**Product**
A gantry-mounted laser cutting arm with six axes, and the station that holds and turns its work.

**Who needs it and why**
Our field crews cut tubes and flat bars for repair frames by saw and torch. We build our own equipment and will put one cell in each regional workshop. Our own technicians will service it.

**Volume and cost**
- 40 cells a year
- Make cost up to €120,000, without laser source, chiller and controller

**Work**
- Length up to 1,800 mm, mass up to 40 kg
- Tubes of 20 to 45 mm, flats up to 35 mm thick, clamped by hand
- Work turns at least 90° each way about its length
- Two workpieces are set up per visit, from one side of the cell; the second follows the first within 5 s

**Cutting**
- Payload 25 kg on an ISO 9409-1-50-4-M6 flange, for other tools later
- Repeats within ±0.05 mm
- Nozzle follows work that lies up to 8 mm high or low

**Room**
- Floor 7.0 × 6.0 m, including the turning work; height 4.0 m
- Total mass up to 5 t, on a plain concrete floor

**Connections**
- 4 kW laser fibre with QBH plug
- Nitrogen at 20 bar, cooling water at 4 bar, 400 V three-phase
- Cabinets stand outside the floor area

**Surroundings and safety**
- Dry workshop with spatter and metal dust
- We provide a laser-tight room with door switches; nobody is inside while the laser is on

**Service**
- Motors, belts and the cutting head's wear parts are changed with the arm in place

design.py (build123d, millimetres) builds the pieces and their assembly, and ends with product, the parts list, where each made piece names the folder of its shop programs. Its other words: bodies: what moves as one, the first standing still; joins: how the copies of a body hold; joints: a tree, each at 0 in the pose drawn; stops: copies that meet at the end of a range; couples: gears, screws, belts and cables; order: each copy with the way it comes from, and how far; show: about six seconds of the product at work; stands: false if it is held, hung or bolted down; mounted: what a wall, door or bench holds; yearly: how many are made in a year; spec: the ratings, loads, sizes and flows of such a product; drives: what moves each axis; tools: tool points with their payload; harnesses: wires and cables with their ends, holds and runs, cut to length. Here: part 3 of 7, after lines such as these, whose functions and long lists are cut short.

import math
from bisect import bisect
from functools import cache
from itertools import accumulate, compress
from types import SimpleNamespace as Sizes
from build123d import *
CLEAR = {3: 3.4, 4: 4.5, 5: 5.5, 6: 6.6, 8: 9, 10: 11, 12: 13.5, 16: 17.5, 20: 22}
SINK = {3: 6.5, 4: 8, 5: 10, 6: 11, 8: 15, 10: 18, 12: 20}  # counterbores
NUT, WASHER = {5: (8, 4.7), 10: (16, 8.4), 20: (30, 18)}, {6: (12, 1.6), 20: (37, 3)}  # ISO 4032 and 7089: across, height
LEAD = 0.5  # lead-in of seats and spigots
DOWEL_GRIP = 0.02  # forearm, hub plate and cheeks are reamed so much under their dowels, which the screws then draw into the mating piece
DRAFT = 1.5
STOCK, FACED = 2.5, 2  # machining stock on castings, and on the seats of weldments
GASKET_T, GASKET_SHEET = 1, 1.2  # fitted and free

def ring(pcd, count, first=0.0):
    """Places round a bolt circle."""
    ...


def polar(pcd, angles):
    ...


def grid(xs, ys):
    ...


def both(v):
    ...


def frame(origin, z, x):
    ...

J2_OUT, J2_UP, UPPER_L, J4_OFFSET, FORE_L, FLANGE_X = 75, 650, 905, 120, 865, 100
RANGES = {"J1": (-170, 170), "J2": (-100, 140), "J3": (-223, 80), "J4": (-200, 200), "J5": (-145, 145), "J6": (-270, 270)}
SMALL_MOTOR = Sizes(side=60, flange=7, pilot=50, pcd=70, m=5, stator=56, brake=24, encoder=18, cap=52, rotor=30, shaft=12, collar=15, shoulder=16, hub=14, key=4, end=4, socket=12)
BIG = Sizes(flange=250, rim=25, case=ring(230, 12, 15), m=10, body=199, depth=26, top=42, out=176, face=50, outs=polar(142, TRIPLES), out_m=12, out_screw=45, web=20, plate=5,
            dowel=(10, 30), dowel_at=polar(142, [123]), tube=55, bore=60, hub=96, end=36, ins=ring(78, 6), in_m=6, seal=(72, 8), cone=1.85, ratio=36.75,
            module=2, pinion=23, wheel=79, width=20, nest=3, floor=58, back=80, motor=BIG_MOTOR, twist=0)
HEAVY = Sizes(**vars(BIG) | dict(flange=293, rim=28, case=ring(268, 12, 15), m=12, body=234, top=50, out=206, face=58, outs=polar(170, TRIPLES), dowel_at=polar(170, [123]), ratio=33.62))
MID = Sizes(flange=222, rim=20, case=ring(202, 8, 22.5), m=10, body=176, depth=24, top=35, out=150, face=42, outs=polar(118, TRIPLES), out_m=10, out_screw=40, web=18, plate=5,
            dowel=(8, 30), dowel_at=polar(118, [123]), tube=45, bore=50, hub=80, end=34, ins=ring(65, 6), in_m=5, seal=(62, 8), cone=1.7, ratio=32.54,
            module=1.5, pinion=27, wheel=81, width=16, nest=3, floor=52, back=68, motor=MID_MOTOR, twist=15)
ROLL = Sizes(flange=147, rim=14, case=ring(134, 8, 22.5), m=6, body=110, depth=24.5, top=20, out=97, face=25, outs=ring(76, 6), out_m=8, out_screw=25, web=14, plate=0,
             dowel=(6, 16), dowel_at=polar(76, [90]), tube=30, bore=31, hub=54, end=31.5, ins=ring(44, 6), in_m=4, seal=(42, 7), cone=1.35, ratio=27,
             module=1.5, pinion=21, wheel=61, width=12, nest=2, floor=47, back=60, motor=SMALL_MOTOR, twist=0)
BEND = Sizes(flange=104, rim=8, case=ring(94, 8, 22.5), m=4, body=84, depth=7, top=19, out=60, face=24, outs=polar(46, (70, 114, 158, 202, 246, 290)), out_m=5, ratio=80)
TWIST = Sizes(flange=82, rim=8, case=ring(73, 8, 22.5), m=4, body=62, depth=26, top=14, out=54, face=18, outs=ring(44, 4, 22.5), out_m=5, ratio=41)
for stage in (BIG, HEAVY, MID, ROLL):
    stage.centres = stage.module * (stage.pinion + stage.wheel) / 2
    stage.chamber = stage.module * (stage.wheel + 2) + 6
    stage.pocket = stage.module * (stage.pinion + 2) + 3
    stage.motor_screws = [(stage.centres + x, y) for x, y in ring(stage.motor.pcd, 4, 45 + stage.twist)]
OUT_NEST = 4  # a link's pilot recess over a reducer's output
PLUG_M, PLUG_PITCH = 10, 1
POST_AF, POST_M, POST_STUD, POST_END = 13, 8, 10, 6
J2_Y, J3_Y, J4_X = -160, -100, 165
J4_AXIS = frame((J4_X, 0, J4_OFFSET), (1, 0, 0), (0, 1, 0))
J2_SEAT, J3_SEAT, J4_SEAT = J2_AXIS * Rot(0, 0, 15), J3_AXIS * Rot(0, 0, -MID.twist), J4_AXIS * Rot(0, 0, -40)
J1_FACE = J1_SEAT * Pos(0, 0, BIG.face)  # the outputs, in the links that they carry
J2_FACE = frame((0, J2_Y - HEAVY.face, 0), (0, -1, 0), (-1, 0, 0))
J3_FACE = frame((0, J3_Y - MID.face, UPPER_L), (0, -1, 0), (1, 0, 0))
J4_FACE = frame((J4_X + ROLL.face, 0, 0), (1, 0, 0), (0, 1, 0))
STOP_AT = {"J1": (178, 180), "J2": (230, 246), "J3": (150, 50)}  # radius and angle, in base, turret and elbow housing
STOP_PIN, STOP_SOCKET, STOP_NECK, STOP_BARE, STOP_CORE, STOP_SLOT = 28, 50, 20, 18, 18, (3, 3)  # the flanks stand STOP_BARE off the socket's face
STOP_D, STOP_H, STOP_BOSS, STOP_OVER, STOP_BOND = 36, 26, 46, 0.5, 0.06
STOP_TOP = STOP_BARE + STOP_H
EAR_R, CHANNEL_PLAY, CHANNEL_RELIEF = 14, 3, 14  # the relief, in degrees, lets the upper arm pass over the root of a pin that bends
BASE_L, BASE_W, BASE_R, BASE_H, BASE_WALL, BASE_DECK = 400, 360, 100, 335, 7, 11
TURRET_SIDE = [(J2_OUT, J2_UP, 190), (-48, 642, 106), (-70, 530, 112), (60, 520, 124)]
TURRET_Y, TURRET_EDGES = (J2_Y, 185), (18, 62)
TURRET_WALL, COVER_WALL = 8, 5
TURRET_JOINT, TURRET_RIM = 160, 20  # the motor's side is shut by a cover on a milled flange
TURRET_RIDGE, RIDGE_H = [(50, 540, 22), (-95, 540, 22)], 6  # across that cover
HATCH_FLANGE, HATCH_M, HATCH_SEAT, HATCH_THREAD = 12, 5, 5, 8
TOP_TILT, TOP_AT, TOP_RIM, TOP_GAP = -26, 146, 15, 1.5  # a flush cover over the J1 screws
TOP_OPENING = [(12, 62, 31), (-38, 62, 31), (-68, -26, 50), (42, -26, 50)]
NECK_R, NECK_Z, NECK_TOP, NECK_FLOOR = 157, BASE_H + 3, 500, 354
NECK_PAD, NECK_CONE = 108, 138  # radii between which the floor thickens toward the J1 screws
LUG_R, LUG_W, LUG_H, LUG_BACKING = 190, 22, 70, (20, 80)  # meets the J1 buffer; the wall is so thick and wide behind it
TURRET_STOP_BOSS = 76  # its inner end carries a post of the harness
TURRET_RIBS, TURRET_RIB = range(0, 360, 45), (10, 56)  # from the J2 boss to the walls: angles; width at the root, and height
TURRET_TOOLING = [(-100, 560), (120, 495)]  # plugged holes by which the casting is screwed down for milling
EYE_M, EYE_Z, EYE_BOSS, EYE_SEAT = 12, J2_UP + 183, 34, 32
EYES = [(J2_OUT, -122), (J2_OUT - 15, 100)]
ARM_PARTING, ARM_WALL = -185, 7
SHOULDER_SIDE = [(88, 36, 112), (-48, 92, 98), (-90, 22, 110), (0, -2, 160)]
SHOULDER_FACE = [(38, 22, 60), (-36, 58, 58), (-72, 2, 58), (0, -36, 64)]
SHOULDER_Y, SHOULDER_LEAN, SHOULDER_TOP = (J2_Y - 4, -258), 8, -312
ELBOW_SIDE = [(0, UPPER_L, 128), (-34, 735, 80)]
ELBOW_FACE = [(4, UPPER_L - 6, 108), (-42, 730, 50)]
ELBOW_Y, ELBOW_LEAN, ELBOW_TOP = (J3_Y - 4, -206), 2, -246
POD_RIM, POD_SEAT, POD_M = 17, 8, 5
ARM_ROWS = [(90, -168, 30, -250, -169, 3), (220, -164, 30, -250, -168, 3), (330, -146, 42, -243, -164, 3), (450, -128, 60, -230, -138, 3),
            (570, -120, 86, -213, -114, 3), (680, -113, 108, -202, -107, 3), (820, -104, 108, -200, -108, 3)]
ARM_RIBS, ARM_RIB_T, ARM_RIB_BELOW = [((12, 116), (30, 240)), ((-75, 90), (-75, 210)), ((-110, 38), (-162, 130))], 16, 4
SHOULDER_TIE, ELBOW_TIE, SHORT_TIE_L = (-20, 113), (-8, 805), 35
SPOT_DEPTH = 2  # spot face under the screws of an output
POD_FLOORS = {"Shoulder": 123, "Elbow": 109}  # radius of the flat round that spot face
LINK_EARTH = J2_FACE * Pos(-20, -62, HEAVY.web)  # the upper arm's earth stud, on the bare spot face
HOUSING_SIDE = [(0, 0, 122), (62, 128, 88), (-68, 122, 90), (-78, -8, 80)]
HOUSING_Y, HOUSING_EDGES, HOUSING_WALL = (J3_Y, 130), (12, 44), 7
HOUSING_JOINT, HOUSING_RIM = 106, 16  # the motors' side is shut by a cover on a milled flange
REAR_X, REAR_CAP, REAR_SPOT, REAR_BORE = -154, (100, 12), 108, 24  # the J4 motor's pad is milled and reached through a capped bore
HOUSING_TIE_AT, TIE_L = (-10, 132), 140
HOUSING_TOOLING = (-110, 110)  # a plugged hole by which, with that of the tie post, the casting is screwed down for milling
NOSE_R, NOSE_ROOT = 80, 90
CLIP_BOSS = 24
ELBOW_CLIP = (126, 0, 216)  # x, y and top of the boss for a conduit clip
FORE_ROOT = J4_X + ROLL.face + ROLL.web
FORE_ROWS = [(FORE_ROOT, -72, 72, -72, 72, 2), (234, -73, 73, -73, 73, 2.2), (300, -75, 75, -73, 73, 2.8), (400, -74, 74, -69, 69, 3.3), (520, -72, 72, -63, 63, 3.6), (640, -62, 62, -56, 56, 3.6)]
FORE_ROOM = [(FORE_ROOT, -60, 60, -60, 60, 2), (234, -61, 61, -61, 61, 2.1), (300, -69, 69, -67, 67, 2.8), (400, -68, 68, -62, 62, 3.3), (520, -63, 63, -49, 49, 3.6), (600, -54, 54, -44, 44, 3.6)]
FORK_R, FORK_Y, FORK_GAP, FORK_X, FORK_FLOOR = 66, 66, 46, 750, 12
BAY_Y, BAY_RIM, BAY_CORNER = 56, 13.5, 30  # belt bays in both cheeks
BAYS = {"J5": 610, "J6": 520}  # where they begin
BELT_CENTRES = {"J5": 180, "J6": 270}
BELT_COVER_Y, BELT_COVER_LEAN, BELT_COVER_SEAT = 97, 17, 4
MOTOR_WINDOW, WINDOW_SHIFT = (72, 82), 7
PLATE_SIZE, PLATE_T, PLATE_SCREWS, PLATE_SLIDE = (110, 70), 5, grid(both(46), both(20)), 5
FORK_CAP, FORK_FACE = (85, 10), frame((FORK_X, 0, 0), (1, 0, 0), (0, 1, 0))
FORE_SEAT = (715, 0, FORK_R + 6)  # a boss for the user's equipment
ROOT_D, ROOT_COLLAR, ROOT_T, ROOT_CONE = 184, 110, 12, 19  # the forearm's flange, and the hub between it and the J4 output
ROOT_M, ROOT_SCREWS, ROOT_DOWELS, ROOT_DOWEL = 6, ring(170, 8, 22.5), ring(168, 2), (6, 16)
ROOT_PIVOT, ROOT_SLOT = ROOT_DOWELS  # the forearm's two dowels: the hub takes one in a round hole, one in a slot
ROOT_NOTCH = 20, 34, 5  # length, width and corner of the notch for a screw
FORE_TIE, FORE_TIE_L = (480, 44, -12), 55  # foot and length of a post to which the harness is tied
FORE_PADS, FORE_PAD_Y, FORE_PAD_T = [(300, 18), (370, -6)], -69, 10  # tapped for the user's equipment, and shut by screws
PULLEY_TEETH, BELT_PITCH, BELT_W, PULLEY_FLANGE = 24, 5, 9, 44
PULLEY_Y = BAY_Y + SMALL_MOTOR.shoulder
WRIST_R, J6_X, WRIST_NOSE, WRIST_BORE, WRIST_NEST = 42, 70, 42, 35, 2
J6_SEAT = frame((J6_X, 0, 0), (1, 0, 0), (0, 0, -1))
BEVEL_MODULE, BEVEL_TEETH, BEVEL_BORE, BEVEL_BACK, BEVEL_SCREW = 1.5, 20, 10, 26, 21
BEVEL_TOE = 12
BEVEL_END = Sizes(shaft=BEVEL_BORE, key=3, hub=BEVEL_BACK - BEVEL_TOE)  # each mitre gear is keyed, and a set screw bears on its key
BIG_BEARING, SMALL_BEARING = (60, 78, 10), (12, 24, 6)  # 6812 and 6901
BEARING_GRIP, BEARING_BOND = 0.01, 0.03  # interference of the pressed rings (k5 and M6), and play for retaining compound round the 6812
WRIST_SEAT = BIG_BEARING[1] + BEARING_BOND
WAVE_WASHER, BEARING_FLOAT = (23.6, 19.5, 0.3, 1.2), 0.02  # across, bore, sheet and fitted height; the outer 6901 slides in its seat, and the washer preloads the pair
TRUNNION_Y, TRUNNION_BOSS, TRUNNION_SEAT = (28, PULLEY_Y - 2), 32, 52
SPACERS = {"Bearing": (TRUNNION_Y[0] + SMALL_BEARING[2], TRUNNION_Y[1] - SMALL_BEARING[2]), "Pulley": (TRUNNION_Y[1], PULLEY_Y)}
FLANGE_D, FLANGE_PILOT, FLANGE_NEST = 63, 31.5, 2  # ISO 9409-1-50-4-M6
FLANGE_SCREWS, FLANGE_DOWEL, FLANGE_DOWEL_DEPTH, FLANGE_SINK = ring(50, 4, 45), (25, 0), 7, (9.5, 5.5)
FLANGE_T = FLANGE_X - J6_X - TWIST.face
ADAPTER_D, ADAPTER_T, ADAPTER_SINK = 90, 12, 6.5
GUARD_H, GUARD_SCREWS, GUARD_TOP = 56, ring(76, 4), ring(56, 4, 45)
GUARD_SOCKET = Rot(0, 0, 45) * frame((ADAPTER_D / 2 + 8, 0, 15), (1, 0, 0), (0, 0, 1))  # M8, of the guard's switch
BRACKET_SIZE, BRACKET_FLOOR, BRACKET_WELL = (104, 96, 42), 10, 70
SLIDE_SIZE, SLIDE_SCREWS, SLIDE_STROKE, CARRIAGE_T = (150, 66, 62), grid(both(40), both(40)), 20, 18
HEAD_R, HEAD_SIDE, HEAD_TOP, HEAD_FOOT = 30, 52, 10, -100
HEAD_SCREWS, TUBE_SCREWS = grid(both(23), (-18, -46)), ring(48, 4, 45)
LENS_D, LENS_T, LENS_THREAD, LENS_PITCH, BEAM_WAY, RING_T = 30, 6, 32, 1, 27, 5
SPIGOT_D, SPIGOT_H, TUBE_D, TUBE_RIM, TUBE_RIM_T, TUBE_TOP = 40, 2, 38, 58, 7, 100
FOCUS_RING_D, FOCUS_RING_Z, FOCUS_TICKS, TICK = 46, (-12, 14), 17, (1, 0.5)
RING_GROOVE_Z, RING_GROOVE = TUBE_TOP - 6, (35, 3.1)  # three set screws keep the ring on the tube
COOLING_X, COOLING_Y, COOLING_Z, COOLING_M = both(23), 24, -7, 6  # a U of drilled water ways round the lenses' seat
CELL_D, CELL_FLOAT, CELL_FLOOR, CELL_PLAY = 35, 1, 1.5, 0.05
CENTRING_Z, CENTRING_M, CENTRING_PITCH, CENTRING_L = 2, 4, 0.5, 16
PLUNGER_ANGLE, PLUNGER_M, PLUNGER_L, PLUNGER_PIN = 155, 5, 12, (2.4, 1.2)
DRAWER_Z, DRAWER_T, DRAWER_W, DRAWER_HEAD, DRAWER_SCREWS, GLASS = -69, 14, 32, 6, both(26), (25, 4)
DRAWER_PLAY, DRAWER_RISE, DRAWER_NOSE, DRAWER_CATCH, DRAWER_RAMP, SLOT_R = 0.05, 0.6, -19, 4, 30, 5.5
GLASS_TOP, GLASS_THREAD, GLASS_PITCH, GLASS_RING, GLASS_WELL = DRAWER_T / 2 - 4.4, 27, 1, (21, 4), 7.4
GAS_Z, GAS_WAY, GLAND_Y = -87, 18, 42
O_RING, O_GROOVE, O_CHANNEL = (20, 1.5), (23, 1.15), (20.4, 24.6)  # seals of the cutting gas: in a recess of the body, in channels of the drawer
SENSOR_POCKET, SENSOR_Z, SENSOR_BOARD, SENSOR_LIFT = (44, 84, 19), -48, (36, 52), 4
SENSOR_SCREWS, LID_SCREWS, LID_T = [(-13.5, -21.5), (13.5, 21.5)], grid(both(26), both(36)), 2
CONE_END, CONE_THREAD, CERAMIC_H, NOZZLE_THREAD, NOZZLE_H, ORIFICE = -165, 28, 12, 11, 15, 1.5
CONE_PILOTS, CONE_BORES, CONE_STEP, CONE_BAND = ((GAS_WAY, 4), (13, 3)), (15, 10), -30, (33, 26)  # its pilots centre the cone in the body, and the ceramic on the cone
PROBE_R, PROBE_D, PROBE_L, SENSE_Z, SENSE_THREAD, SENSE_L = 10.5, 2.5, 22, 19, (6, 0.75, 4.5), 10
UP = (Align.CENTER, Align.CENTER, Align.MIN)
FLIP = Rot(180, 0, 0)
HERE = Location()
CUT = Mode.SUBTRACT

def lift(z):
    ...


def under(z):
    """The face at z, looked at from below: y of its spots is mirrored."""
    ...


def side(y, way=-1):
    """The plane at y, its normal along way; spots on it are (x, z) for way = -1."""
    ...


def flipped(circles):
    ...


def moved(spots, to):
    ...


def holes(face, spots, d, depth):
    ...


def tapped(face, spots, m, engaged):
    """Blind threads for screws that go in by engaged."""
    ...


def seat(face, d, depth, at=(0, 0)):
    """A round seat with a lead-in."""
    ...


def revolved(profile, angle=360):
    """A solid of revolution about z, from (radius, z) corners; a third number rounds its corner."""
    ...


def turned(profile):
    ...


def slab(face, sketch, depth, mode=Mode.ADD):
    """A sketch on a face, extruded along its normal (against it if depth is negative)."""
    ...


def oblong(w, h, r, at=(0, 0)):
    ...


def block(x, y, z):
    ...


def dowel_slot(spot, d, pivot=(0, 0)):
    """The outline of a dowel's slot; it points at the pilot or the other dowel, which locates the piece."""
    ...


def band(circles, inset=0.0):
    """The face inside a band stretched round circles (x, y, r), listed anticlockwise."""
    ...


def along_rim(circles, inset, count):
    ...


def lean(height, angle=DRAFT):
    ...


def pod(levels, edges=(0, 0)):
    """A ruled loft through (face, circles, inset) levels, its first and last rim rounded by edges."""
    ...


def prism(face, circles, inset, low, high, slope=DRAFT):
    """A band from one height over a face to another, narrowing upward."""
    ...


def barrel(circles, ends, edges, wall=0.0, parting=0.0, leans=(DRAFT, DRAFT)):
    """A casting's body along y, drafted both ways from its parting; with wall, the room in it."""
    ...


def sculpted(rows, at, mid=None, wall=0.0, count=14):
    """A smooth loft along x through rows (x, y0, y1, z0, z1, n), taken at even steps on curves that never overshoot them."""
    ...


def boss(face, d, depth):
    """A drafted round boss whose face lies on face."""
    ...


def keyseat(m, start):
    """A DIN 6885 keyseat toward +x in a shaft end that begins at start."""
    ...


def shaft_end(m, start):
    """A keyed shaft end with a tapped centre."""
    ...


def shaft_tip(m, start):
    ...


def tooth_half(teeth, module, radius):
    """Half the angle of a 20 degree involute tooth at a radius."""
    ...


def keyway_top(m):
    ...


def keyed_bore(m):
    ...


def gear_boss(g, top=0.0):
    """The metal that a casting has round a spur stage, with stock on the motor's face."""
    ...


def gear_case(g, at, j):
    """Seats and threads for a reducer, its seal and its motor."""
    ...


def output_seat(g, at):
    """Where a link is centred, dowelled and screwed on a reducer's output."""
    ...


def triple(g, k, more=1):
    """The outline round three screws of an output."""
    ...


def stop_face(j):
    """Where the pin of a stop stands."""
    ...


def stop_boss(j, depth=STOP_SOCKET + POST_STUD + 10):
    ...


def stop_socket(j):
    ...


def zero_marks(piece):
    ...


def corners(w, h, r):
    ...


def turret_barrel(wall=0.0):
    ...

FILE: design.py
def ridged_barrel(wall=0.0):
    y, ridge = TURRET_Y[1] - wall, flipped(TURRET_RIDGE)
    return turret_barrel(wall).fuse(pod([(side(y - 1, 1), ridge, wall - 1), (side(y + RIDGE_H, 1), ridge, wall + RIDGE_H)], (0, 3))).clean()


def eye_boss(spot):
    return boss(Pos(*spot, EYE_Z) * under(-38), EYE_BOSS, 49)


def eye_seat(spot):
    holes(lift(EYE_Z + 8), [spot], EYE_SEAT, 8)
    tapped(lift(EYE_Z), [spot], EYE_M, 21)


def edge_inset(ends, edges, y):
    """How far a barrel's rounded edge has come in at y."""
    r, start = edges[1], ends[1] - edges[1]
    return lean(start) + r / math.cos(math.radians(DRAFT)) - math.sqrt(r ** 2 - (y - start) ** 2)


def hatch(body, face, circles, inset, rim, count, sunk=False):
    """A cover that is part of a barrel's skin: the joint's face, its outline and rim, and its screws."""
    return Sizes(body=body, face=face, circles=circles, inset=inset, rim=rim, screws=along_rim(circles, inset + rim / 2, count), sunk=sunk)


TURRET_HATCH = hatch(ridged_barrel, side(TURRET_JOINT, 1), flipped(TURRET_SIDE), edge_inset(TURRET_Y, TURRET_EDGES, TURRET_JOINT), TURRET_RIM, 12)
TOP_HATCH = hatch(turret_barrel, Pos(J2_OUT, 0, J2_UP) * Rot(0, TOP_TILT, 0) * lift(TOP_AT), TOP_OPENING, -TOP_RIM, TOP_RIM, 6, sunk=True)


def hatch_way(h, high=STOCK):
    """The opening in a flange."""
    return prism(h.face, h.circles, h.inset + h.rim, -HATCH_FLANGE - 1, high)


def beyond(h, z=0.0):
    """All that lies more than z over a side cover's joint."""
    return prism(h.face, h.circles, -40, z, 60)


def top_pocket(stock=0.0):
    return prism(TOP_HATCH.face, TOP_OPENING, stock - TOP_RIM - TOP_GAP, stock, 70, 0)


def hatch_shell(h, stock=0.0):
    """Its cover, outside and room; z = 0 is the cover's joint face."""
    into = (h.face * lift(GASKET_T)).inverse()
    outside = (into * h.body()) & prism(HERE, h.circles, h.inset if h.sunk else -40, -stock, 70)
    return outside, (into * h.body(COVER_WALL)) & prism(HERE, h.circles, h.inset + h.rim, -stock, 70)


def hatch_cover(h):
    return flat_cover(hatch_shell(h), h.circles, h.screws, HATCH_M, HATCH_SEAT)


def hatch_gasket(h):
    return gasket(h.circles, h.inset, h.rim, h.screws, HATCH_M)


@cache
def turret_skin(stock=0.0):
    neck = revolved([(0, NECK_Z), (NECK_R - 3, NECK_Z), (NECK_R, NECK_Z + 3), (NECK_R, NECK_TOP), (0, NECK_TOP)])
    lug = pod([(side(y), [(x + LUG_R - 30, z + BASE_H + STOP_BARE + LUG_H / 2, r) for x, z, r in corners(60, LUG_H, 5)], inset) for y, inset in ((-LUG_W / 2, 0.4), (0, 0), (LUG_W / 2, 0.4))])
    return turret_barrel().cut(beyond(TURRET_HATCH, stock)).fuse(neck, lug, boss(stop_face("J2"), STOP_BOSS, 24)).clean()


@cache
def turret_room(stock=0.0):
    """stock: on the lands under the J1 screws."""
    r, top = NECK_R - TURRET_WALL, J1_FACE.position.Z + BIG.web - 2
    neck = revolved([(0, top), (NECK_PAD, top, 30), (NECK_CONE, NECK_FLOOR, 10), (r, NECK_FLOOR, 8), (r, NECK_TOP + 10), (0, NECK_TOP + 10)])
    lands = [prism(J1_FACE * lift(BIG.web), triple(BIG, k, 2), 0, -3, stock) for k in range(3)]
    frames = [beyond(TURRET_HATCH, -HATCH_FLANGE), prism(TOP_HATCH.face, TOP_OPENING, -TOP_RIM - TOP_GAP - TURRET_WALL, -HATCH_FLANGE, 70, 0)]
    ribs = [prism(side(J2_Y, 1) * Pos(J2_OUT, -J2_UP) * Rot(0, 0, a), [(x, 0, TURRET_RIB[0] / 2) for x in (HEAVY.body / 2, 320)], 0, 0, TURRET_RIB[1]) for a in TURRET_RIBS]
    backing = barrel([(x + NECK_R, z + NECK_FLOOR + LUG_H / 2 - 5, r) for x, z, r in corners(2 * LUG_BACKING[0], LUG_H + 20, 8)], both(LUG_BACKING[1] / 2), (0, 0))
    room = turret_barrel(TURRET_WALL).fuse(neck).cut(*frames, *lands, *ribs, backing, *map(eye_boss, EYES), stop_boss("J2", TURRET_STOP_BOSS), J2_SEAT * gear_boss(HEAVY, -2))
    return room.fuse(hatch_way(TURRET_HATCH), hatch_way(TOP_HATCH)).clean()


def neck_recess():
    """Clears the J1 reducer's case."""
    r, floor = BIG.body / 2 + 6, J1_FACE.position.Z - OUT_NEST
    return revolved([(0, NECK_Z), (r + 1, NECK_Z), (r, floor, 4), (0, floor)])


def make_turret():
    """A closed box from the J1 output to the J2 reducer."""
    with BuildPart() as turret:
        add(turret_skin())
        add([turret_room(), top_pocket(), neck_recess()], mode=CUT)
        gear_case(HEAVY, J2_SEAT, "J2")
        output_seat(BIG, J1_FACE)
        stop_socket("J2")
        holes(stop_face("J2"), [(0, 0)], POST_M, TURRET_STOP_BOSS)
        holes(side(J2_Y), TURRET_TOOLING, PLUG_M, TURRET_WALL)
        for h in (TURRET_HATCH, TOP_HATCH):
            tapped(h.face, h.screws, HATCH_M, HATCH_THREAD)
        for spot in EYES:
            eye_seat(spot)
        zero_marks("Turret")
    return turret.part


def make_turret_cover():
    return hatch_cover(TURRET_HATCH)


def make_turret_gasket():
    return hatch_gasket(TURRET_HATCH)


def make_top_cover():
    return hatch_cover(TOP_HATCH)


def make_top_gasket():
    return hatch_gasket(TOP_HATCH)


@cache
def make_eye_bolt():
    with BuildPart() as eye:  # DIN 580 M12
        turned([(0, -20.5), (6, -20.5), (6, 0), (15, 0), (15, 4), (9, 10), (0, 10)])
        with Locations(lift(26) * Rot(90, 0, 0)):
            Torus(21, 6)
    return eye.part


# ================================================================ upper arm
ARM_AXES = Plane((0, 0, 0), x_dir=(0, 0, 1), z_dir=(0, 1, 0))
PODS = {"Shoulder": (SHOULDER_SIDE, SHOULDER_FACE, SHOULDER_Y, SHOULDER_LEAN, SHOULDER_TOP), "Elbow": (ELBOW_SIDE, ELBOW_FACE, ELBOW_Y, ELBOW_LEAN, ELBOW_TOP)}
POD_DRIVES = {"Shoulder": (HEAVY, J2_FACE, SHOULDER_TIE), "Elbow": (MID, J3_FACE, ELBOW_TIE)}


def pod_inset(name):
    """How far a hub has leaned in at its cover's joint."""
    _, _, (_, y), slope, _ = PODS[name]
    return lean(y - ARM_PARTING, slope)


def pod_floor(name):
    g, face, _ = POD_DRIVES[name]
    return side((face * lift(g.web + SPOT_DEPTH)).position.Y)

def pod_screws(name):
    return along_rim(PODS[name][0], pod_inset(name) + POD_RIM / 2, 8)


def stop_ear(j, angle, way, ends):
    """A lug whose flank the buffer meets when it has come to angle; way: 1 if it comes anticlockwise."""
    r, face = STOP_AT[j][0], stop_face(j).position.Y
    half = EAR_R - lean(max(face - STOP_TOP, ARM_PARTING) - ARM_PARTING)
    middle = angle + way * (STOP_OVER + math.degrees(math.asin((half + STOP_D / 2) / r)))
    spots = [*polar(2 * r - 80, [middle]), *polar(2 * r + 8, [middle]), *polar(2 * r - 120, [middle + 15 * way])][::way]
    return barrel([(x, z + (UPPER_L if j == "J3" else 0), EAR_R) for x, z in spots], ends, (3, 3), parting=ARM_PARTING)


def stop_channel(wall=0.0):
    """The J3 buffer's way into the arm's inner side; its end is the second stop."""
    r, angle = STOP_AT["J3"]
    stop, ways = angle - RANGES["J3"][0] + STOP_OVER - math.degrees(CHANNEL_PLAY / r), []
    for d, depth, first, last in ((STOP_D, STOP_TOP + 4, 180, stop), (STOP_NECK, STOP_BARE, stop, stop + CHANNEL_RELIEF)):
        half, floor = d / 2 + CHANNEL_PLAY + wall, depth + wall
        mouth = half + lean(STOP_TOP)
        low = mouth - lean(floor)
        ways += [Rot(0, 0, first) * revolved([(r - mouth, 0), (r + mouth, 0), (r + low, floor), (r - low, floor)], last - first),
                 Rot(0, 0, last) * Pos(r, 0) * revolved([(0, 0), (mouth, 0), (low, floor), (0, floor)])]
    return side(J3_Y) * Pos(0, UPPER_L) * ways[0].fuse(*ways[1:]).clean()


@cache
def arm_skin(stock=0.0):
    hubs = [barrel(circles, (outer - stock, inner), (0, 4), parting=ARM_PARTING, leans=(slope, DRAFT)) for circles, _, (inner, outer), slope, _ in PODS.values()]
    ears = [stop_ear("J2", STOP_AT["J2"][1] + end, way, (J2_Y - STOP_TOP - 4, J2_Y - STOP_BARE)) for end, way in zip(RANGES["J2"], (-1, 1))]
    ears.append(stop_ear("J3", STOP_AT["J3"][1] - RANGES["J3"][1], -1, (ARM_PARTING - 6, J3_Y - STOP_BARE)))
    return sculpted(ARM_ROWS, ARM_AXES, ARM_PARTING).fuse(*hubs, *ears).cut(stop_channel())


def skirt(g):
    """The hollow in a hub that a reducer's flange and screws lie in; z = 0 is the output's face."""
    r, heads, mouth = g.flange / 2 + 3, g.rim + g.m + 2 - g.face, 4 - g.face
    return revolved([(0, mouth), (r + 1.5, mouth), (r, heads), (g.body / 2 + 5, heads), (g.body / 2 + 4, -OUT_NEST), (0, -OUT_NEST)])


def shoulder_pocket():
    """Cores out the shoulder's lobes beside the reducer."""
    inner, outer = SHOULDER_Y
    return pod([(side(inner - ARM_WALL - 1), SHOULDER_SIDE[:3], ARM_WALL + 2), (side(outer + 14), SHOULDER_SIDE[:3], pod_inset("Shoulder") + ARM_WALL)], (4, 4))


def elbow_pocket():
    """Cores out the corner of the elbow's lobe, where it stands beyond the arm's rounded section."""
    (x, z, r), floor = ELBOW_SIDE[1], ELBOW_Y[0] - ARM_WALL - 1
    return side(floor) * Pos(x, z) * revolved([(0, 0), (r - ARM_WALL - 2, 0, 6), (r - ARM_WALL - 1, floor - ARM_PARTING), (0, floor - ARM_PARTING)])


@cache
def arm_room():
    rooms, walls = [sculpted(ARM_ROWS, ARM_AXES, ARM_PARTING, ARM_WALL), shoulder_pocket(), elbow_pocket()], []
    for name, (circles, _, (_, y), _, _) in PODS.items():
        g, face, _ = POD_DRIVES[name]
        rim = pod_inset(name) + POD_RIM
        rooms.append(pod([(pod_floor(name) * lift(-8), circles, rim + 1.5), (side(y - STOCK), circles, rim)]))
        r = g.flange / 2 + 3 + ARM_WALL
        walls.append(face * revolved([(0, -g.face), (r + 2, -g.face), (r, g.rim + g.m + 2 - g.face + ARM_WALL), (POD_FLOORS[name], g.web + SPOT_DEPTH), (0, g.web + SPOT_DEPTH)]))
    ribs = [barrel([(*end, ARM_RIB_T / 2) for end in ends], (SHOULDER_Y[1] + ARM_RIB_BELOW, SHOULDER_Y[0]), (3, 0), parting=ARM_PARTING) for ends in ARM_RIBS]
    return rooms[0].fuse(*rooms[1:]).cut(*walls, stop_channel(ARM_WALL)).cut(*ribs)


def make_upper_arm():
    with BuildPart() as arm:
        add(arm_skin())
        add(arm_room(), mode=CUT)
        for name, (g, face, tie) in POD_DRIVES.items():
            add(face * skirt(g), mode=CUT)
            output_seat(g, face)
            holes(face * lift(g.web + SPOT_DEPTH), [(0, 0)], g.out, SPOT_DEPTH)
            tapped(side(PODS[name][2][1]), pod_screws(name), POD_M, 8)
            holes(pod_floor(name), [tie], 6, g.web + SPOT_DEPTH + 14)
        tapped(LINK_EARTH, [(0, 0)], 5, 10)
        zero_marks("Upper arm")
    return arm.part


def pod_shell(name, stock=0.0):
    """A pod's cover, outside and room; z = 0 is its joint face."""
    circles, face, (_, y), _, top = PODS[name]
    inset, height = pod_inset(name), y - GASKET_T - top
    outside = pod([(lift(-stock), circles, inset - stock / 10), (lift(POD_SEAT - 2), circles, inset + 0.6), (lift(height), face, 0)], (0, 7))
    room = pod([(lift(-stock), circles, inset + POD_RIM - stock / 10), (lift(POD_SEAT + 2), circles, inset + POD_RIM + 1), (lift(height - COVER_WALL), face, 8)], (0, 4))
    return outside, room


def notch_mouth(circles, spot):
    """Where a screw's notch runs out, square to the rim."""
    way = (band(circles).outer_wire().closest_points(Vector(spot))[0] - Vector(spot)).normalized()
    return spot[0] + 16 * way.X, spot[1] + 16 * way.Y


def flat_cover(shell, circles, screws, m, seat_z):
    outside, room = shell
    with BuildPart() as cover:
        add(outside)
        add(room, mode=CUT)
        holes(lift(seat_z), screws, CLEAR[m], seat_z)
        for spot in screws:
            slab(lift(seat_z), band([(*end, SINK[m] / 2) for end in (spot, notch_mouth(circles, spot))]), 60, CUT)
    return cover.part


def pod_cover(name):
    return flat_cover(pod_shell(name), PODS[name][0], pod_screws(name), POD_M, POD_SEAT)


def make_shoulder_cover():
    return pod_cover("Shoulder")


def make_elbow_cover():
    return pod_cover("Elbow")


def gasket(circles, inset, width, screws, m):
    with BuildPart() as sheet:
        slab(HERE, band(circles, inset), GASKET_SHEET)
        slab(HERE, band(circles, inset + width), GASKET_SHEET, CUT)
        holes(lift(GASKET_SHEET), screws, CLEAR[m], GASKET_SHEET)
    return sheet.part


def make_shoulder_gasket():
    return gasket(SHOULDER_SIDE, pod_inset("Shoulder"), POD_RIM, pod_screws("Shoulder"), POD_M)


def make_elbow_gasket():
    return gasket(ELBOW_SIDE, pod_inset("Elbow"), POD_RIM, pod_screws("Elbow"), POD_M)


# ================================================================ elbow housing
@cache
def housing_barrel(wall=0.0):
    return barrel(HOUSING_SIDE, HOUSING_Y, HOUSING_EDGES, wall)


HOUSING_HATCH = hatch(housing_barrel, side(HOUSING_JOINT, 1), flipped(HOUSING_SIDE), edge_inset(HOUSING_Y, HOUSING_EDGES, HOUSING_JOINT), HOUSING_RIM, 8)
REAR_FACE = J4_SEAT * Pos(ROLL.centres, 0) * under(REAR_X - J4_X)


def clip_boss():
    return boss(Pos(*ELBOW_CLIP), CLIP_BOSS, 36)


@cache
def housing_skin(stock=0.0):
    nose = J4_AXIS * revolved([(0, -62), (NOSE_ROOT, -62), (NOSE_ROOT, -21), (NOSE_R, -10), (NOSE_R, -3), (NOSE_R - 3, 0), (0, 0)])
    return housing_barrel().cut(beyond(HOUSING_HATCH, stock)).fuse(nose, clip_boss()).clean()


@cache
def housing_room():
    rear = boss(REAR_FACE * under(-REAR_CAP[1]), REAR_CAP[0] + 14, 14)
    room = housing_barrel(HOUSING_WALL).cut(beyond(HOUSING_HATCH, -HATCH_FLANGE), J3_SEAT * gear_boss(MID, -2), J4_SEAT * gear_boss(ROLL, -6), clip_boss(), stop_boss("J3"), rear)
    return room.fuse(hatch_way(HOUSING_HATCH)).clean()


def make_elbow_housing():
    """A closed box from the J3 reducer to the J4 reducer."""
    with BuildPart() as housing:
        add(housing_skin())
        add(housing_room(), mode=CUT)
        gear_case(MID, J3_SEAT, "J3")
        gear_case(ROLL, J4_SEAT, "J4")
        holes(REAR_FACE * lift(6), [(0, 0)], REAR_SPOT, 6)
        seat(REAR_FACE, REAR_CAP[0], REAR_BORE)
        stop_socket("J3")
        tapped(HOUSING_HATCH.face, HOUSING_HATCH.screws, HATCH_M, HATCH_THREAD)
        tapped(Pos(*ELBOW_CLIP), [(0, 0)], 8, 12)
        holes(side(J3_Y), [HOUSING_TIE_AT], 6, HOUSING_WALL)
        holes(side(J3_Y), [HOUSING_TOOLING], PLUG_M, HOUSING_WALL)
        zero_marks("Elbow housing")
    return housing.part


def make_housing_cover():
    return hatch_cover(HOUSING_HATCH)


def make_housing_gasket():
    return hatch_gasket(HOUSING_HATCH)


def make_housing_cap():
    d, h = REAR_CAP
    with BuildPart() as cap:
        turned([(0, -2), (d / 2 - 2, -2), (d / 2 - 2, -h), (d / 2 - 0.5, -h), (d / 2, 1 - h), (d / 2, 0), (0, 0)])
    return cap.part


# ================================================================ forearm
FORE_AXES = Plane((0, 0, 0), x_dir=(1, 0, 0), z_dir=(0, 1, 0))
BAY_SIDES = {"J5": -1, "J6": 1}
ROOT_FACE = J4_FACE * lift(ROLL.web)


def bay(name):
    """The outline of a cheek's belt bay and of its cover."""
    x, z = BAYS[name] + BAY_CORNER, FORK_R - BAY_CORNER
    return [(FORE_L, 0, FORK_R), (x, z, BAY_CORNER), (x, -z, BAY_CORNER)]


def bay_screws(name):
    first, z = BAYS[name] + BAY_CORNER + 4, FORK_R - BAY_RIM / 2
    return grid((first, (first + FORE_L - 30) / 2, FORE_L - 30), both(z)) + moved(polar(2 * z, both(40)), (FORE_L, 0))


def bay_face(name, y):
    return side(BAY_SIDES[name] * y, BAY_SIDES[name])


def wrist_motor(name):
    """Shaft outward, sockets on the +z side and open toward the elbow."""
    way = BAY_SIDES[name]
    return frame((FORE_L - BELT_CENTRES[name], way * BAY_Y, 0), (0, way, 0), (-way, 0, 0))


def fork(stock=0.0):
    y = FORK_Y + stock
    return pod([(side(-y), bay("J6"), lean(stock)), (side(0), bay("J6"), -lean(FORK_Y)), (side(y), bay("J6"), lean(stock))])


@cache
def fore_skin(stock=0.0):
    r = ROOT_D / 2
    flange = ROOT_FACE * revolved([(0, 0), (r, 0), (r, ROOT_T + 1), (r - ROOT_CONE - 3, ROOT_T + ROOT_CONE + 4), (0, ROOT_T + ROOT_CONE + 4)])
    return sculpted(FORE_ROWS, FORE_AXES).fuse(flange, fork(stock), boss(Pos(*FORE_SEAT), CLIP_BOSS, 20))


@cache
def fore_room():
    inner = BAY_Y - 8
    motors = frame((540, 0, 0), (1, 0, 0), (0, 1, 0)) * Solid.extrude(oblong(2 * inner, 2 * FORK_R - 14, 10), (0, 0, FORK_X - FORK_FLOOR - 540))
    pads = [boss(Pos(x, FORE_PAD_Y + FORE_PAD_T, z) * side(0, 1), 18, FORE_PAD_T) for x, z in FORE_PADS]
    return sculpted(FORE_ROOM, FORE_AXES, count=10).fuse(motors).cut(boss(Pos(*FORE_SEAT), CLIP_BOSS, 20), boss(Pos(*FORE_TIE) * side(0), 18, 16), *pads)


def fork_gap():
    return side(FORK_GAP) * Solid.extrude(oblong(400, 300, 5, (FORK_X + 200, 0)), (0, 0, 2 * FORK_GAP))


def motor_window(name):
    motor = wrist_motor(name)
    return motor * lift(STOCK) * Solid.extrude(oblong(*MOTOR_WINDOW, 6, (0, WINDOW_SHIFT * (motor * Pos(0, 1)).position.Z)), (0, 0, -12 - STOCK))


def root_notches(way):
    """The notches for the flange's screws that are milled from one side: their floors and outlines."""
    (length, width, r), washer, notches = ROOT_NOTCH, WASHER[ROOT_M][0] / 2 + 0.5, []
    for y, z in ROOT_SCREWS:
        if way * y > 0:
            middle = math.copysign(round(abs(z) - washer - r + width / 2), z)
            notches.append((side(way * round(abs(y) - washer), way), oblong(length, width, r, (FORE_ROOT + ROOT_T + length / 2, -way * middle))))
    return notches


def make_forearm_hub():
    """z = 0 lies on the J4 output."""
    r, web = ROOT_D / 2, lift(ROLL.web)
    with BuildPart() as hub:
        turned([(0, -OUT_NEST), (ROOT_COLLAR / 2, -OUT_NEST), (ROOT_COLLAR / 2, 0), (r - 1, 0), (r, 1), (r, ROLL.web - LEAD), (r - LEAD, ROLL.web), (0, ROLL.web)])
        output_seat(ROLL, HERE)
        holes(web, ROOT_SCREWS, ROOT_M, ROLL.web)
        holes(web, [ROOT_PIVOT], ROOT_DOWEL[0], ROOT_DOWEL[1] / 2 + 1)
        slab(web, dowel_slot(ROOT_SLOT, ROOT_DOWEL[0], ROOT_PIVOT), -ROOT_DOWEL[1] / 2 - 1, CUT)
        zero_marks("Forearm hub")
    return hub.part


def make_forearm():
    with BuildPart() as forearm:
        add(fore_skin())
        add([fore_room(), fork_gap()], mode=CUT)
        holes(ROOT_FACE * FLIP, ROOT_SCREWS, CLEAR[ROOT_M], ROOT_T)
        holes(ROOT_FACE * FLIP, ROOT_DOWELS, ROOT_DOWEL[0] - DOWEL_GRIP, ROOT_DOWEL[1] / 2)
        for floor, outline in root_notches(-1) + root_notches(1):
            slab(floor, outline, ROOT_D / 2, CUT)
        holes(FORK_FACE, [(0, 0)], FORK_CAP[0], FORK_FLOOR)
        for name in BAY_SIDES:
            motor = wrist_motor(name)
            slab(bay_face(name, FORK_Y), band(bay(name), BAY_RIM), BAY_Y - FORK_Y, CUT)
            add(motor_window(name), mode=CUT)
            holes(motor, PLATE_SCREWS, 5, 8)
            tapped(bay_face(name, FORK_Y), bay_screws(name), 4, 7)
        seat(bay_face("J5", BAY_Y), BEND.body, BAY_Y - FORK_GAP, (FORE_L, 0))
        holes(bay_face("J5", BAY_Y), moved(BEND.case, (FORE_L, 0)), BEND.m, BAY_Y - FORK_GAP)
        seat(bay_face("J6", BAY_Y), WRIST_SEAT, BAY_Y - FORK_GAP, (FORE_L, 0))
        tapped(Pos(*FORE_SEAT), [(0, 0)], 8, 10)
        holes(side(-80), FORE_PADS, SINK[8], 80 + FORE_PAD_Y)
        holes(side(FORE_PAD_Y), FORE_PADS, 8, FORE_PAD_T)
        holes(Pos(*FORE_TIE) * side(0), [(0, 0)], 6, 30)
        zero_marks("Forearm")
    return forearm.part


def belt_shell(name, stock=0.0):
    height = BELT_COVER_Y - FORK_Y - GASKET_T
    outside = pod([(lift(-stock), bay(name), -stock / 10), (lift(BELT_COVER_SEAT), bay(name), 0.4), (lift(height), bay(name), BELT_COVER_LEAN)], (0, 6))
    room = pod([(lift(-stock), bay(name), BAY_RIM - stock / 10), (lift(10), bay(name), BAY_RIM + 1), (lift(height - 4), bay(name), BELT_COVER_LEAN + 4)], (0, 3))
    return outside, room


def belt_cover(name):
    return flat_cover(belt_shell(name), bay(name), bay_screws(name), 4, BELT_COVER_SEAT)


def make_j5_cover():
    return belt_cover("J5")


def make_j6_cover():
    return belt_cover("J6")


def make_j5_gasket():
    return gasket(bay("J5"), 0, BAY_RIM, bay_screws("J5"), 4)


def make_j6_gasket():
    return gasket(bay("J6"), 0, BAY_RIM, bay_screws("J6"), 4)


@cache
def make_motor_plate():
    """Its slots let the motor slide to tension the belt."""
    with BuildPart() as plate:
        slab(HERE, oblong(*PLATE_SIZE, 6), PLATE_T)
        holes(lift(PLATE_T), [(0, 0)], SMALL_MOTOR.pilot + 0.1, PLATE_T)
        holes(lift(PLATE_T), ring(SMALL_MOTOR.pcd, 4, 45), SMALL_MOTOR.m, PLATE_T)
        for x, y in PLATE_SCREWS:
            slab(HERE, band([(x + s * PLATE_SLIDE / 2, y, CLEAR[5] / 2) for s in (1, -1)]), PLATE_T, CUT)
    return plate.part


def make_fork_cap():
    """Oversize, for a hole that is cast."""
    d, h = FORK_CAP
    with BuildPart() as cap:
        turned([(0, -3), (d / 2 - 4, -3), (d / 2 - 4, -h), (d / 2 - 0.5, -h), (d / 2 + 1, 3 - h), (d / 2 + 1, 0), (0, 0)])
    return cap.part


PULLEY_R = PULLEY_TEETH * BELT_PITCH / math.tau - 0.57  # over the teeth


@cache
def make_pulley():
    m = SMALL_MOTOR
    with BuildPart() as pulley:
        turned([(0, 0), (PULLEY_FLANGE / 2, 0), (PULLEY_FLANGE / 2, 1.5), (PULLEY_R, 1.5), (PULLEY_R, m.hub - 1.5), (PULLEY_FLANGE / 2, m.hub - 1.5), (PULLEY_FLANGE / 2, m.hub), (0, m.hub)])
        holes(lift(m.hub - 1.5), ring(2 * PULLEY_R - 1.2, PULLEY_TEETH), 3.1, m.hub - 3)
        keyed_bore(m)
    return pulley.part


def belt(name):
    """HTD 5M belt; its teeth aren't drawn."""
    ends = [(0, 0, PULLEY_R), (-BELT_CENTRES[name], 0, PULLEY_R)]
    with BuildPart() as loop:
        slab(HERE, band(ends, -1.8), BELT_W)
        slab(HERE, band(ends), BELT_W, CUT)
    return loop.part


# ================================================================ wrist
def make_wrist_housing():
    with BuildPart() as housing:
        with BuildSketch(Plane.XZ):
            Circle(WRIST_R)
            Rectangle(WRIST_NOSE, 2 * WRIST_R, align=(Align.MIN, Align.CENTER))
        extrude(amount=WRIST_R, both=True)
        add(J6_SEAT * Solid.make_cylinder(TWIST.flange / 2, J6_X - WRIST_NOSE, Plane.XY.offset(WRIST_NOSE - J6_X)))
        for way in (1, -1):
            seat(side(way * WRIST_R, way), BEND.out, WRIST_NEST)
        holes(side(WRIST_R, 1), [(0, 0)], WRIST_BORE, WRIST_R + WRIST_BORE / 2 + 1)
        holes(side(WRIST_R, 1), BEND.outs, CLEAR[BEND.out_m], 2 * WRIST_R)
        seat(J6_SEAT, TWIST.body, TWIST.depth + 0.5)
        holes(J6_SEAT, [(0, 0)], WRIST_BORE, J6_X)
        tapped(J6_SEAT, TWIST.case, TWIST.m, 8)
        zero_marks("Wrist housing")
    return housing.part


def make_trunnion():
    """The wrist's second journal, and the cartridge of the J6 bevel shaft; z runs out from the wrist's middle."""
    (low, top), r, journal = TRUNNION_Y, TRUNNION_BOSS / 2, (BIG_BEARING[0] + BEARING_GRIP) / 2
    seat_r, w, pilot = (SMALL_BEARING[1] - BEARING_GRIP) / 2, SMALL_BEARING[2], BEND.out / 2 - 0.02
    start, end, slide_r, floor = WRIST_R - WRIST_NEST, BAY_Y + 2, (SMALL_BEARING[1] + BEARING_FLOAT) / 2, top - w - WAVE_WASHER[3]
    with BuildPart() as trunnion:
        turned([(seat_r + LEAD, low), (r, low), (r, start), (pilot - LEAD, start), (pilot, start + LEAD), (pilot, WRIST_R + 0.5), (journal + 2.5, WRIST_R + 0.5), (journal + 2.5, BAY_Y - BIG_BEARING[2]),
                (journal, BAY_Y - BIG_BEARING[2]), (journal, end - 1), (journal - 1, end), (r, end), (r, top), (slide_r + LEAD, top), (slide_r, top - LEAD), (slide_r, floor), (seat_r - 1.5, floor),
                (seat_r - 1.5, low + w), (seat_r, low + w), (seat_r, low + LEAD)])
        holes(lift(end), BEND.outs, CLEAR[BEND.out_m], end - start)
        holes(lift(end), BEND.outs, SINK[BEND.out_m], end - TRUNNION_SEAT)
    return trunnion.part


def make_wave_washer():
    across, bore, t, high = WAVE_WASHER
    wave = (high - t) / 2
    rim = lambda d: Edge.make_spline([(x, y, wave + wave * math.cos(3 * math.atan2(y, x))) for x, y in ring(d, 36)], periodic=True)
    with BuildPart() as washer:
        extrude(Face.make_surface_from_curves(rim(bore), rim(across)), amount=t, dir=(0, 0, 1))
    return washer.part


def shaft_spacer(name):
    low, top = SPACERS[name]
    with BuildPart() as spacer:
        Cylinder(SMALL_MOTOR.collar / 2, top - low, align=UP)
        holes(lift(top - low), [(0, 0)], SMALL_MOTOR.shaft + 0.05, top - low)
    return spacer.part


def make_bearing_spacer():
    return shaft_spacer("Bearing")


def make_pulley_spacer():
    return shaft_spacer("Pulley")


def make_bevel_shaft():
    """z runs out from the wrist's middle."""
    tip, low, m = BEVEL_BORE / 2 - 0.005, TRUNNION_Y[0], SMALL_MOTOR
    with BuildPart() as shaft:
        turned([(0, BEVEL_TOE), (tip - LEAD, BEVEL_TOE), (tip, BEVEL_TOE + LEAD), (tip, BEVEL_BACK), (m.collar / 2, BEVEL_BACK), (m.collar / 2, low), *shaft_tip(m, low)[:1], *shaft_tip(m, PULLEY_Y)[1:]])
        shaft_end(m, PULLEY_Y)
        keyseat(BEVEL_END, BEVEL_TOE)
    return shaft.part


@cache
def make_mitre_gear():
    """z runs from the cones' apex; a tooth lies toward +x. Zerol teeth, for 9.4 m/s; they are drawn straight, so the left and the right hand look alike."""
    r, m = BEVEL_MODULE * BEVEL_TEETH / 2, BEVEL_MODULE
    cone, virtual = r * math.sqrt(2), BEVEL_TEETH * math.sqrt(2)
    slant = lambda h: math.pi / 4 + math.atan(h / cone)
    flank = [(math.tan(slant(h)), tooth_half(virtual, m, virtual * m / 2 + h) * math.sqrt(2)) for h in (-1.25 * m, -0.5 * m, 0.3 * m, m)]
    rays = [(t, k * math.tau / BEVEL_TEETH + s * a) for k in range(BEVEL_TEETH) for s in (-1, 1) for t, a in flank[::-s]]
    teeth = Solid.make_loft([Wire.make_polygon([(z * t * math.cos(a), z * t * math.sin(a), z) for t, a in rays]) for z in (8, r + 3)], ruled=True)
    with BuildPart() as gear:
        add(teeth & revolved([(0, BEVEL_TOE), (8.5, BEVEL_TOE), (12, 8.5), (r + 3, r - 3), (r - 2.5, r + 2.5), (0, r + 2.5)]))
        with Locations(lift(r + 2)):
            Cylinder(11, BEVEL_BACK - r - 2, align=UP)
        holes(lift(BEVEL_BACK), [(0, 0)], BEVEL_BORE, BEVEL_BACK)
        add(block((0, keyway_top(BEVEL_END)), both(BEVEL_END.key / 2), (0, BEVEL_BACK)), mode=CUT)
        holes(frame((12, 0, BEVEL_SCREW), (1, 0, 0), (0, 0, 1)), [(0, 0)], 4, 12)
    return gear.part


@cache
def bearing_ring(size, outer):
    d, outside, w = size
    middle = (d + outside) / 4
    with BuildPart() as race:
        inner, rim = (middle - 0.75, outside / 2) if outer else (d / 2, middle - 0.8)
        turned([(inner, 0), (rim, 0), (rim, w), (inner, w)])
        chamfer(race.edges().filter_by(GeomType.CIRCLE).group_by(SortBy.RADIUS)[-1 if outer else 0], 0.3)
    return race.part


def make_tool_flange():
    """ISO 9409-1-50-4-M6; z = 0 is its face."""
    r, back = FLANGE_D / 2, -FLANGE_T - FLANGE_NEST
    with BuildPart() as flange:
        turned([(0, back), (r - LEAD, back), (r, back + LEAD), (r, -LEAD), (r - LEAD, 0), (0, 0)])
        seat(under(back), TWIST.out, FLANGE_NEST)
        seat(HERE, FLANGE_PILOT, FLANGE_T + FLANGE_NEST)
        holes(HERE, FLANGE_SCREWS, 6, FLANGE_T + FLANGE_NEST)
        holes(HERE, [FLANGE_DOWEL], 6, FLANGE_DOWEL_DEPTH)
        holes(HERE, TWIST.outs, CLEAR[TWIST.out_m], FLANGE_T + FLANGE_NEST)
        holes(HERE, TWIST.outs, *FLANGE_SINK)
        zero_marks("Tool flange")
    return flange.part


# ================================================================ cutting head
def make_adapter():
    r, pilot = ADAPTER_D / 2, FLANGE_PILOT / 2 - 0.02
    with BuildPart() as adapter:
        turned([(0, -4), (pilot - LEAD, -4), (pilot, LEAD - 4), (pilot, 0), (r - LEAD, 0), (r, LEAD), (r, ADAPTER_T - LEAD), (r - LEAD, ADAPTER_T), (0, ADAPTER_T)])
        top = lift(ADAPTER_T)
        holes(top, FLANGE_SCREWS, CLEAR[6], ADAPTER_T)
        holes(top, FLANGE_SCREWS, SINK[6], ADAPTER_SINK)
        holes(top, [FLANGE_DOWEL], 6, ADAPTER_T)
        holes(top, GUARD_SCREWS, 6, ADAPTER_T)
    return adapter.part


def make_collision_guard():
    r = ADAPTER_D / 2
    with BuildPart() as guard:
        turned([(0, 0), (r, 0), (r, 30), (30, 34), (30, GUARD_H - 14), (34, GUARD_H - 14), (34, GUARD_H), (0, GUARD_H)])
        holes(lift(GUARD_H), GUARD_SCREWS, CLEAR[6], GUARD_H)
        holes(lift(GUARD_H), GUARD_SCREWS, SINK[6], GUARD_H - 15)
        tapped(lift(GUARD_H), GUARD_TOP, 6, 10)
        add(boss(GUARD_SOCKET, 8, 10))
    return guard.part


def make_head_bracket():
    l, w, h = BRACKET_SIZE
    with BuildPart() as bracket:
        slab(HERE, oblong(l, w, 8), h)
        holes(lift(h), [(0, 0)], BRACKET_WELL, h - BRACKET_FLOOR)
        holes(lift(h), GUARD_TOP, CLEAR[6], h)
        tapped(lift(h), SLIDE_SCREWS, 5, 8)
        tapped(HEAD_CLIP, [(0, 0)], 8, 10)
    return bracket.part


HEAD_CLIP = frame((0, BRACKET_SIZE[1] / 2, BRACKET_SIZE[2] / 2), (0, 1, 0), (0, 0, 1))
CARRIAGE_L, SLIDE_MOTOR = 96, (46, 78)


def make_slide_body():
    """Ball screw slide; its travel is along x."""
    l, w, h = SLIDE_SIZE
    with BuildPart() as body:
        Box(l, w, h, align=UP)
        slab(HERE, oblong(100, 92, 4), 8)
        holes(lift(8), SLIDE_SCREWS, CLEAR[5], 8)
        add([block(both((CARRIAGE_L + SLIDE_STROKE) / 2), both(25.05), (h - 30.05, h - 9.95)), block(both((CARRIAGE_L + SLIDE_STROKE) / 2), both(15.05), (h - 10, h))], mode=CUT)
    return body.part


def make_slide_motor():
    w, l = SLIDE_MOTOR
    with BuildPart() as motor:
        slab(frame((SLIDE_SIZE[0] / 2, 0, SLIDE_SIZE[2] / 2), (1, 0, 0), (0, 1, 0)), oblong(w, w, 6), l)
    return motor.part

def make_slide_carriage():
    h, along = SLIDE_SIZE[2], both(CARRIAGE_L / 2)
    with BuildPart() as carriage:
        add([block(along, both(25), (h - 30, h - 10)), block(along, both(15), (h - 10, h + 0.5)), block((-58, CARRIAGE_L / 2), both(HEAD_R), (h + 0.5, h + CARRIAGE_T))])
        tapped(lift(h + CARRIAGE_T), [(z, y) for y, z in HEAD_SCREWS], 5, 8)
    return carriage.part


HEAD_FRONT = frame((HEAD_R, 0, 0), (1, 0, 0), (0, 1, 0))  # spots on it are (y, z)
HEAD_LID = frame((0, HEAD_SIDE, SENSOR_Z), (0, 1, 0), (-1, 0, 0))
GAS_PORT = frame((0, -HEAD_R, GAS_Z), (0, -1, 0), (1, 0, 0))
LENS_Z = HEAD_TOP - SPIGOT_H - 8 - LENS_T
DRAWER_TOP, DRAWER_FLOOR = (way * (DRAWER_T - DRAWER_PLAY) / 2 for way in (1, -1))
O_RING_SEATS = [lift(DRAWER_Z + GLASS_TOP - GLASS[1]), under(DRAWER_Z + DRAWER_FLOOR), under(HEAD_FOOT)]
COOLING_PORTS = [frame((x, -HEAD_R, COOLING_Z), (0, -1, 0), (1, 0, 0)) for x in COOLING_X]
COOLING_PLUG = HEAD_FRONT * Pos(COOLING_Y, COOLING_Z)
CENTRING_FACES = [Rot(0, 0, a) * frame((HEAD_R, 0, CENTRING_Z), (1, 0, 0), (0, 1, 0)) for a in (0, -90)]
PLUNGER_SEAT = Rot(0, 0, PLUNGER_ANGLE) * frame((CELL_D / 2, 0, CENTRING_Z), (1, 0, 0), (0, 1, 0))  # where its pin bears on the cell
PLUNGER_WAY = 17
SENSE_FACE = frame((0, CONE_BAND[0] / 2, CONE_END - HEAD_FOOT + SENSE_Z), (0, 1, 0), (1, 0, 0))  # on the cone
TUBE_SIDE = frame((TUBE_D / 2, 0, 0), (1, 0, 0), (0, 1, 0))  # spots on it are (y, z)
RING_SCREWS = [Rot(0, 0, a) * frame((FOCUS_RING_D / 2, 0, RING_GROOVE_Z - TUBE_TOP), (1, 0, 0), (0, 1, 0)) for a in (60, 180, 300)]
INDEX_MARK = (0, TUBE_TOP + FOCUS_RING_Z[0] - 1.5), 1.5, 0.5


def drawer_slot(rise=0.0):
    return oblong(DRAWER_W + 2 * SLOT_R, DRAWER_T + rise, SLOT_R, (0, DRAWER_Z + rise / 2))


def ramp_length(rise):
    return rise / math.tan(math.radians(DRAWER_RAMP))


def make_head_body():
    with BuildPart() as body:
        slab(lift(HEAD_FOOT), oblong(2 * HEAD_R, HEAD_R + HEAD_SIDE, 3, (0, (HEAD_SIDE - HEAD_R) / 2)), HEAD_TOP - HEAD_FOOT)
        top = lift(HEAD_TOP)
        seat(top, SPIGOT_D, SPIGOT_H + 0.5)
        holes(top, [(0, 0)], CELL_D + 2 * CELL_FLOAT, HEAD_TOP - LENS_Z + CELL_FLOOR)
        for face in CENTRING_FACES:
            holes(face, [(0, 0)], CENTRING_M, HEAD_R - CELL_D / 2)
        holes(PLUNGER_SEAT * lift(PLUNGER_WAY), [(0, 0)], PLUNGER_M, PLUNGER_WAY)
        holes(top, [(0, 0)], BEAM_WAY, HEAD_TOP - DRAWER_Z)
        holes(under(HEAD_FOOT), [(0, 0)], GAS_WAY, DRAWER_Z - HEAD_FOOT)
        holes(under(HEAD_FOOT), [(0, 0)], *O_GROOVE)
        tapped(top, TUBE_SCREWS, 4, 7)
        tapped(under(HEAD_FOOT), TUBE_SCREWS, 4, 7)
        holes(HEAD_FRONT, HEAD_SCREWS, CLEAR[5], 2 * HEAD_R)
        holes(HEAD_FRONT, HEAD_SCREWS, SINK[5], 8)
        slab(HEAD_FRONT, drawer_slot(), DRAWER_NOSE - HEAD_R - 1, CUT)
        slab(HEAD_FRONT, drawer_slot(DRAWER_RISE), DRAWER_NOSE + DRAWER_CATCH - HEAD_R, CUT)
        tapped(HEAD_FRONT, grid(DRAWER_SCREWS, (DRAWER_Z,)), 3, 6)
        holes(GAS_PORT, [(0, 0)], PLUG_M, 11)
        holes(GAS_PORT, [(0, 0)], 6, HEAD_R)
        slab(HEAD_LID, oblong(*SENSOR_POCKET[:2], 5.5), -SENSOR_POCKET[2], CUT)
        tapped(HEAD_LID, LID_SCREWS, 3, 6)
        tapped(HEAD_LID * lift(-SENSOR_POCKET[2]), SENSOR_SCREWS, 3, 4.5)
        holes(top, [(0, GLAND_Y)], 12, 18)
        holes(under(HEAD_FOOT), [(0, -GLAND_Y)], 6, 12)
        for port, length in (*((at, HEAD_R + COOLING_Y) for at in COOLING_PORTS), (COOLING_PLUG, HEAD_R + COOLING_X[1])):
            holes(port, [(0, 0)], COOLING_M - 1, length + 2)
            holes(port, [(0, 0)], COOLING_M, 9)
    return body.part


def make_lens_cell():
    """Slides between the floor of its pocket and the collimator tube; z as the body's."""
    r, low, top, seat_r, thread = CELL_D / 2, LENS_Z - CELL_FLOOR, HEAD_TOP - SPIGOT_H - CELL_PLAY, LENS_D / 2 + 0.05, LENS_Z + LENS_T - 2.5
    with BuildPart() as cell:
        turned([(BEAM_WAY / 2, low), (r - LEAD, low), (r, low + LEAD), (r, top), (LENS_THREAD / 2, top), (LENS_THREAD / 2, thread), (seat_r, thread), (seat_r, LENS_Z), (BEAM_WAY / 2, LENS_Z)])
    return cell.part
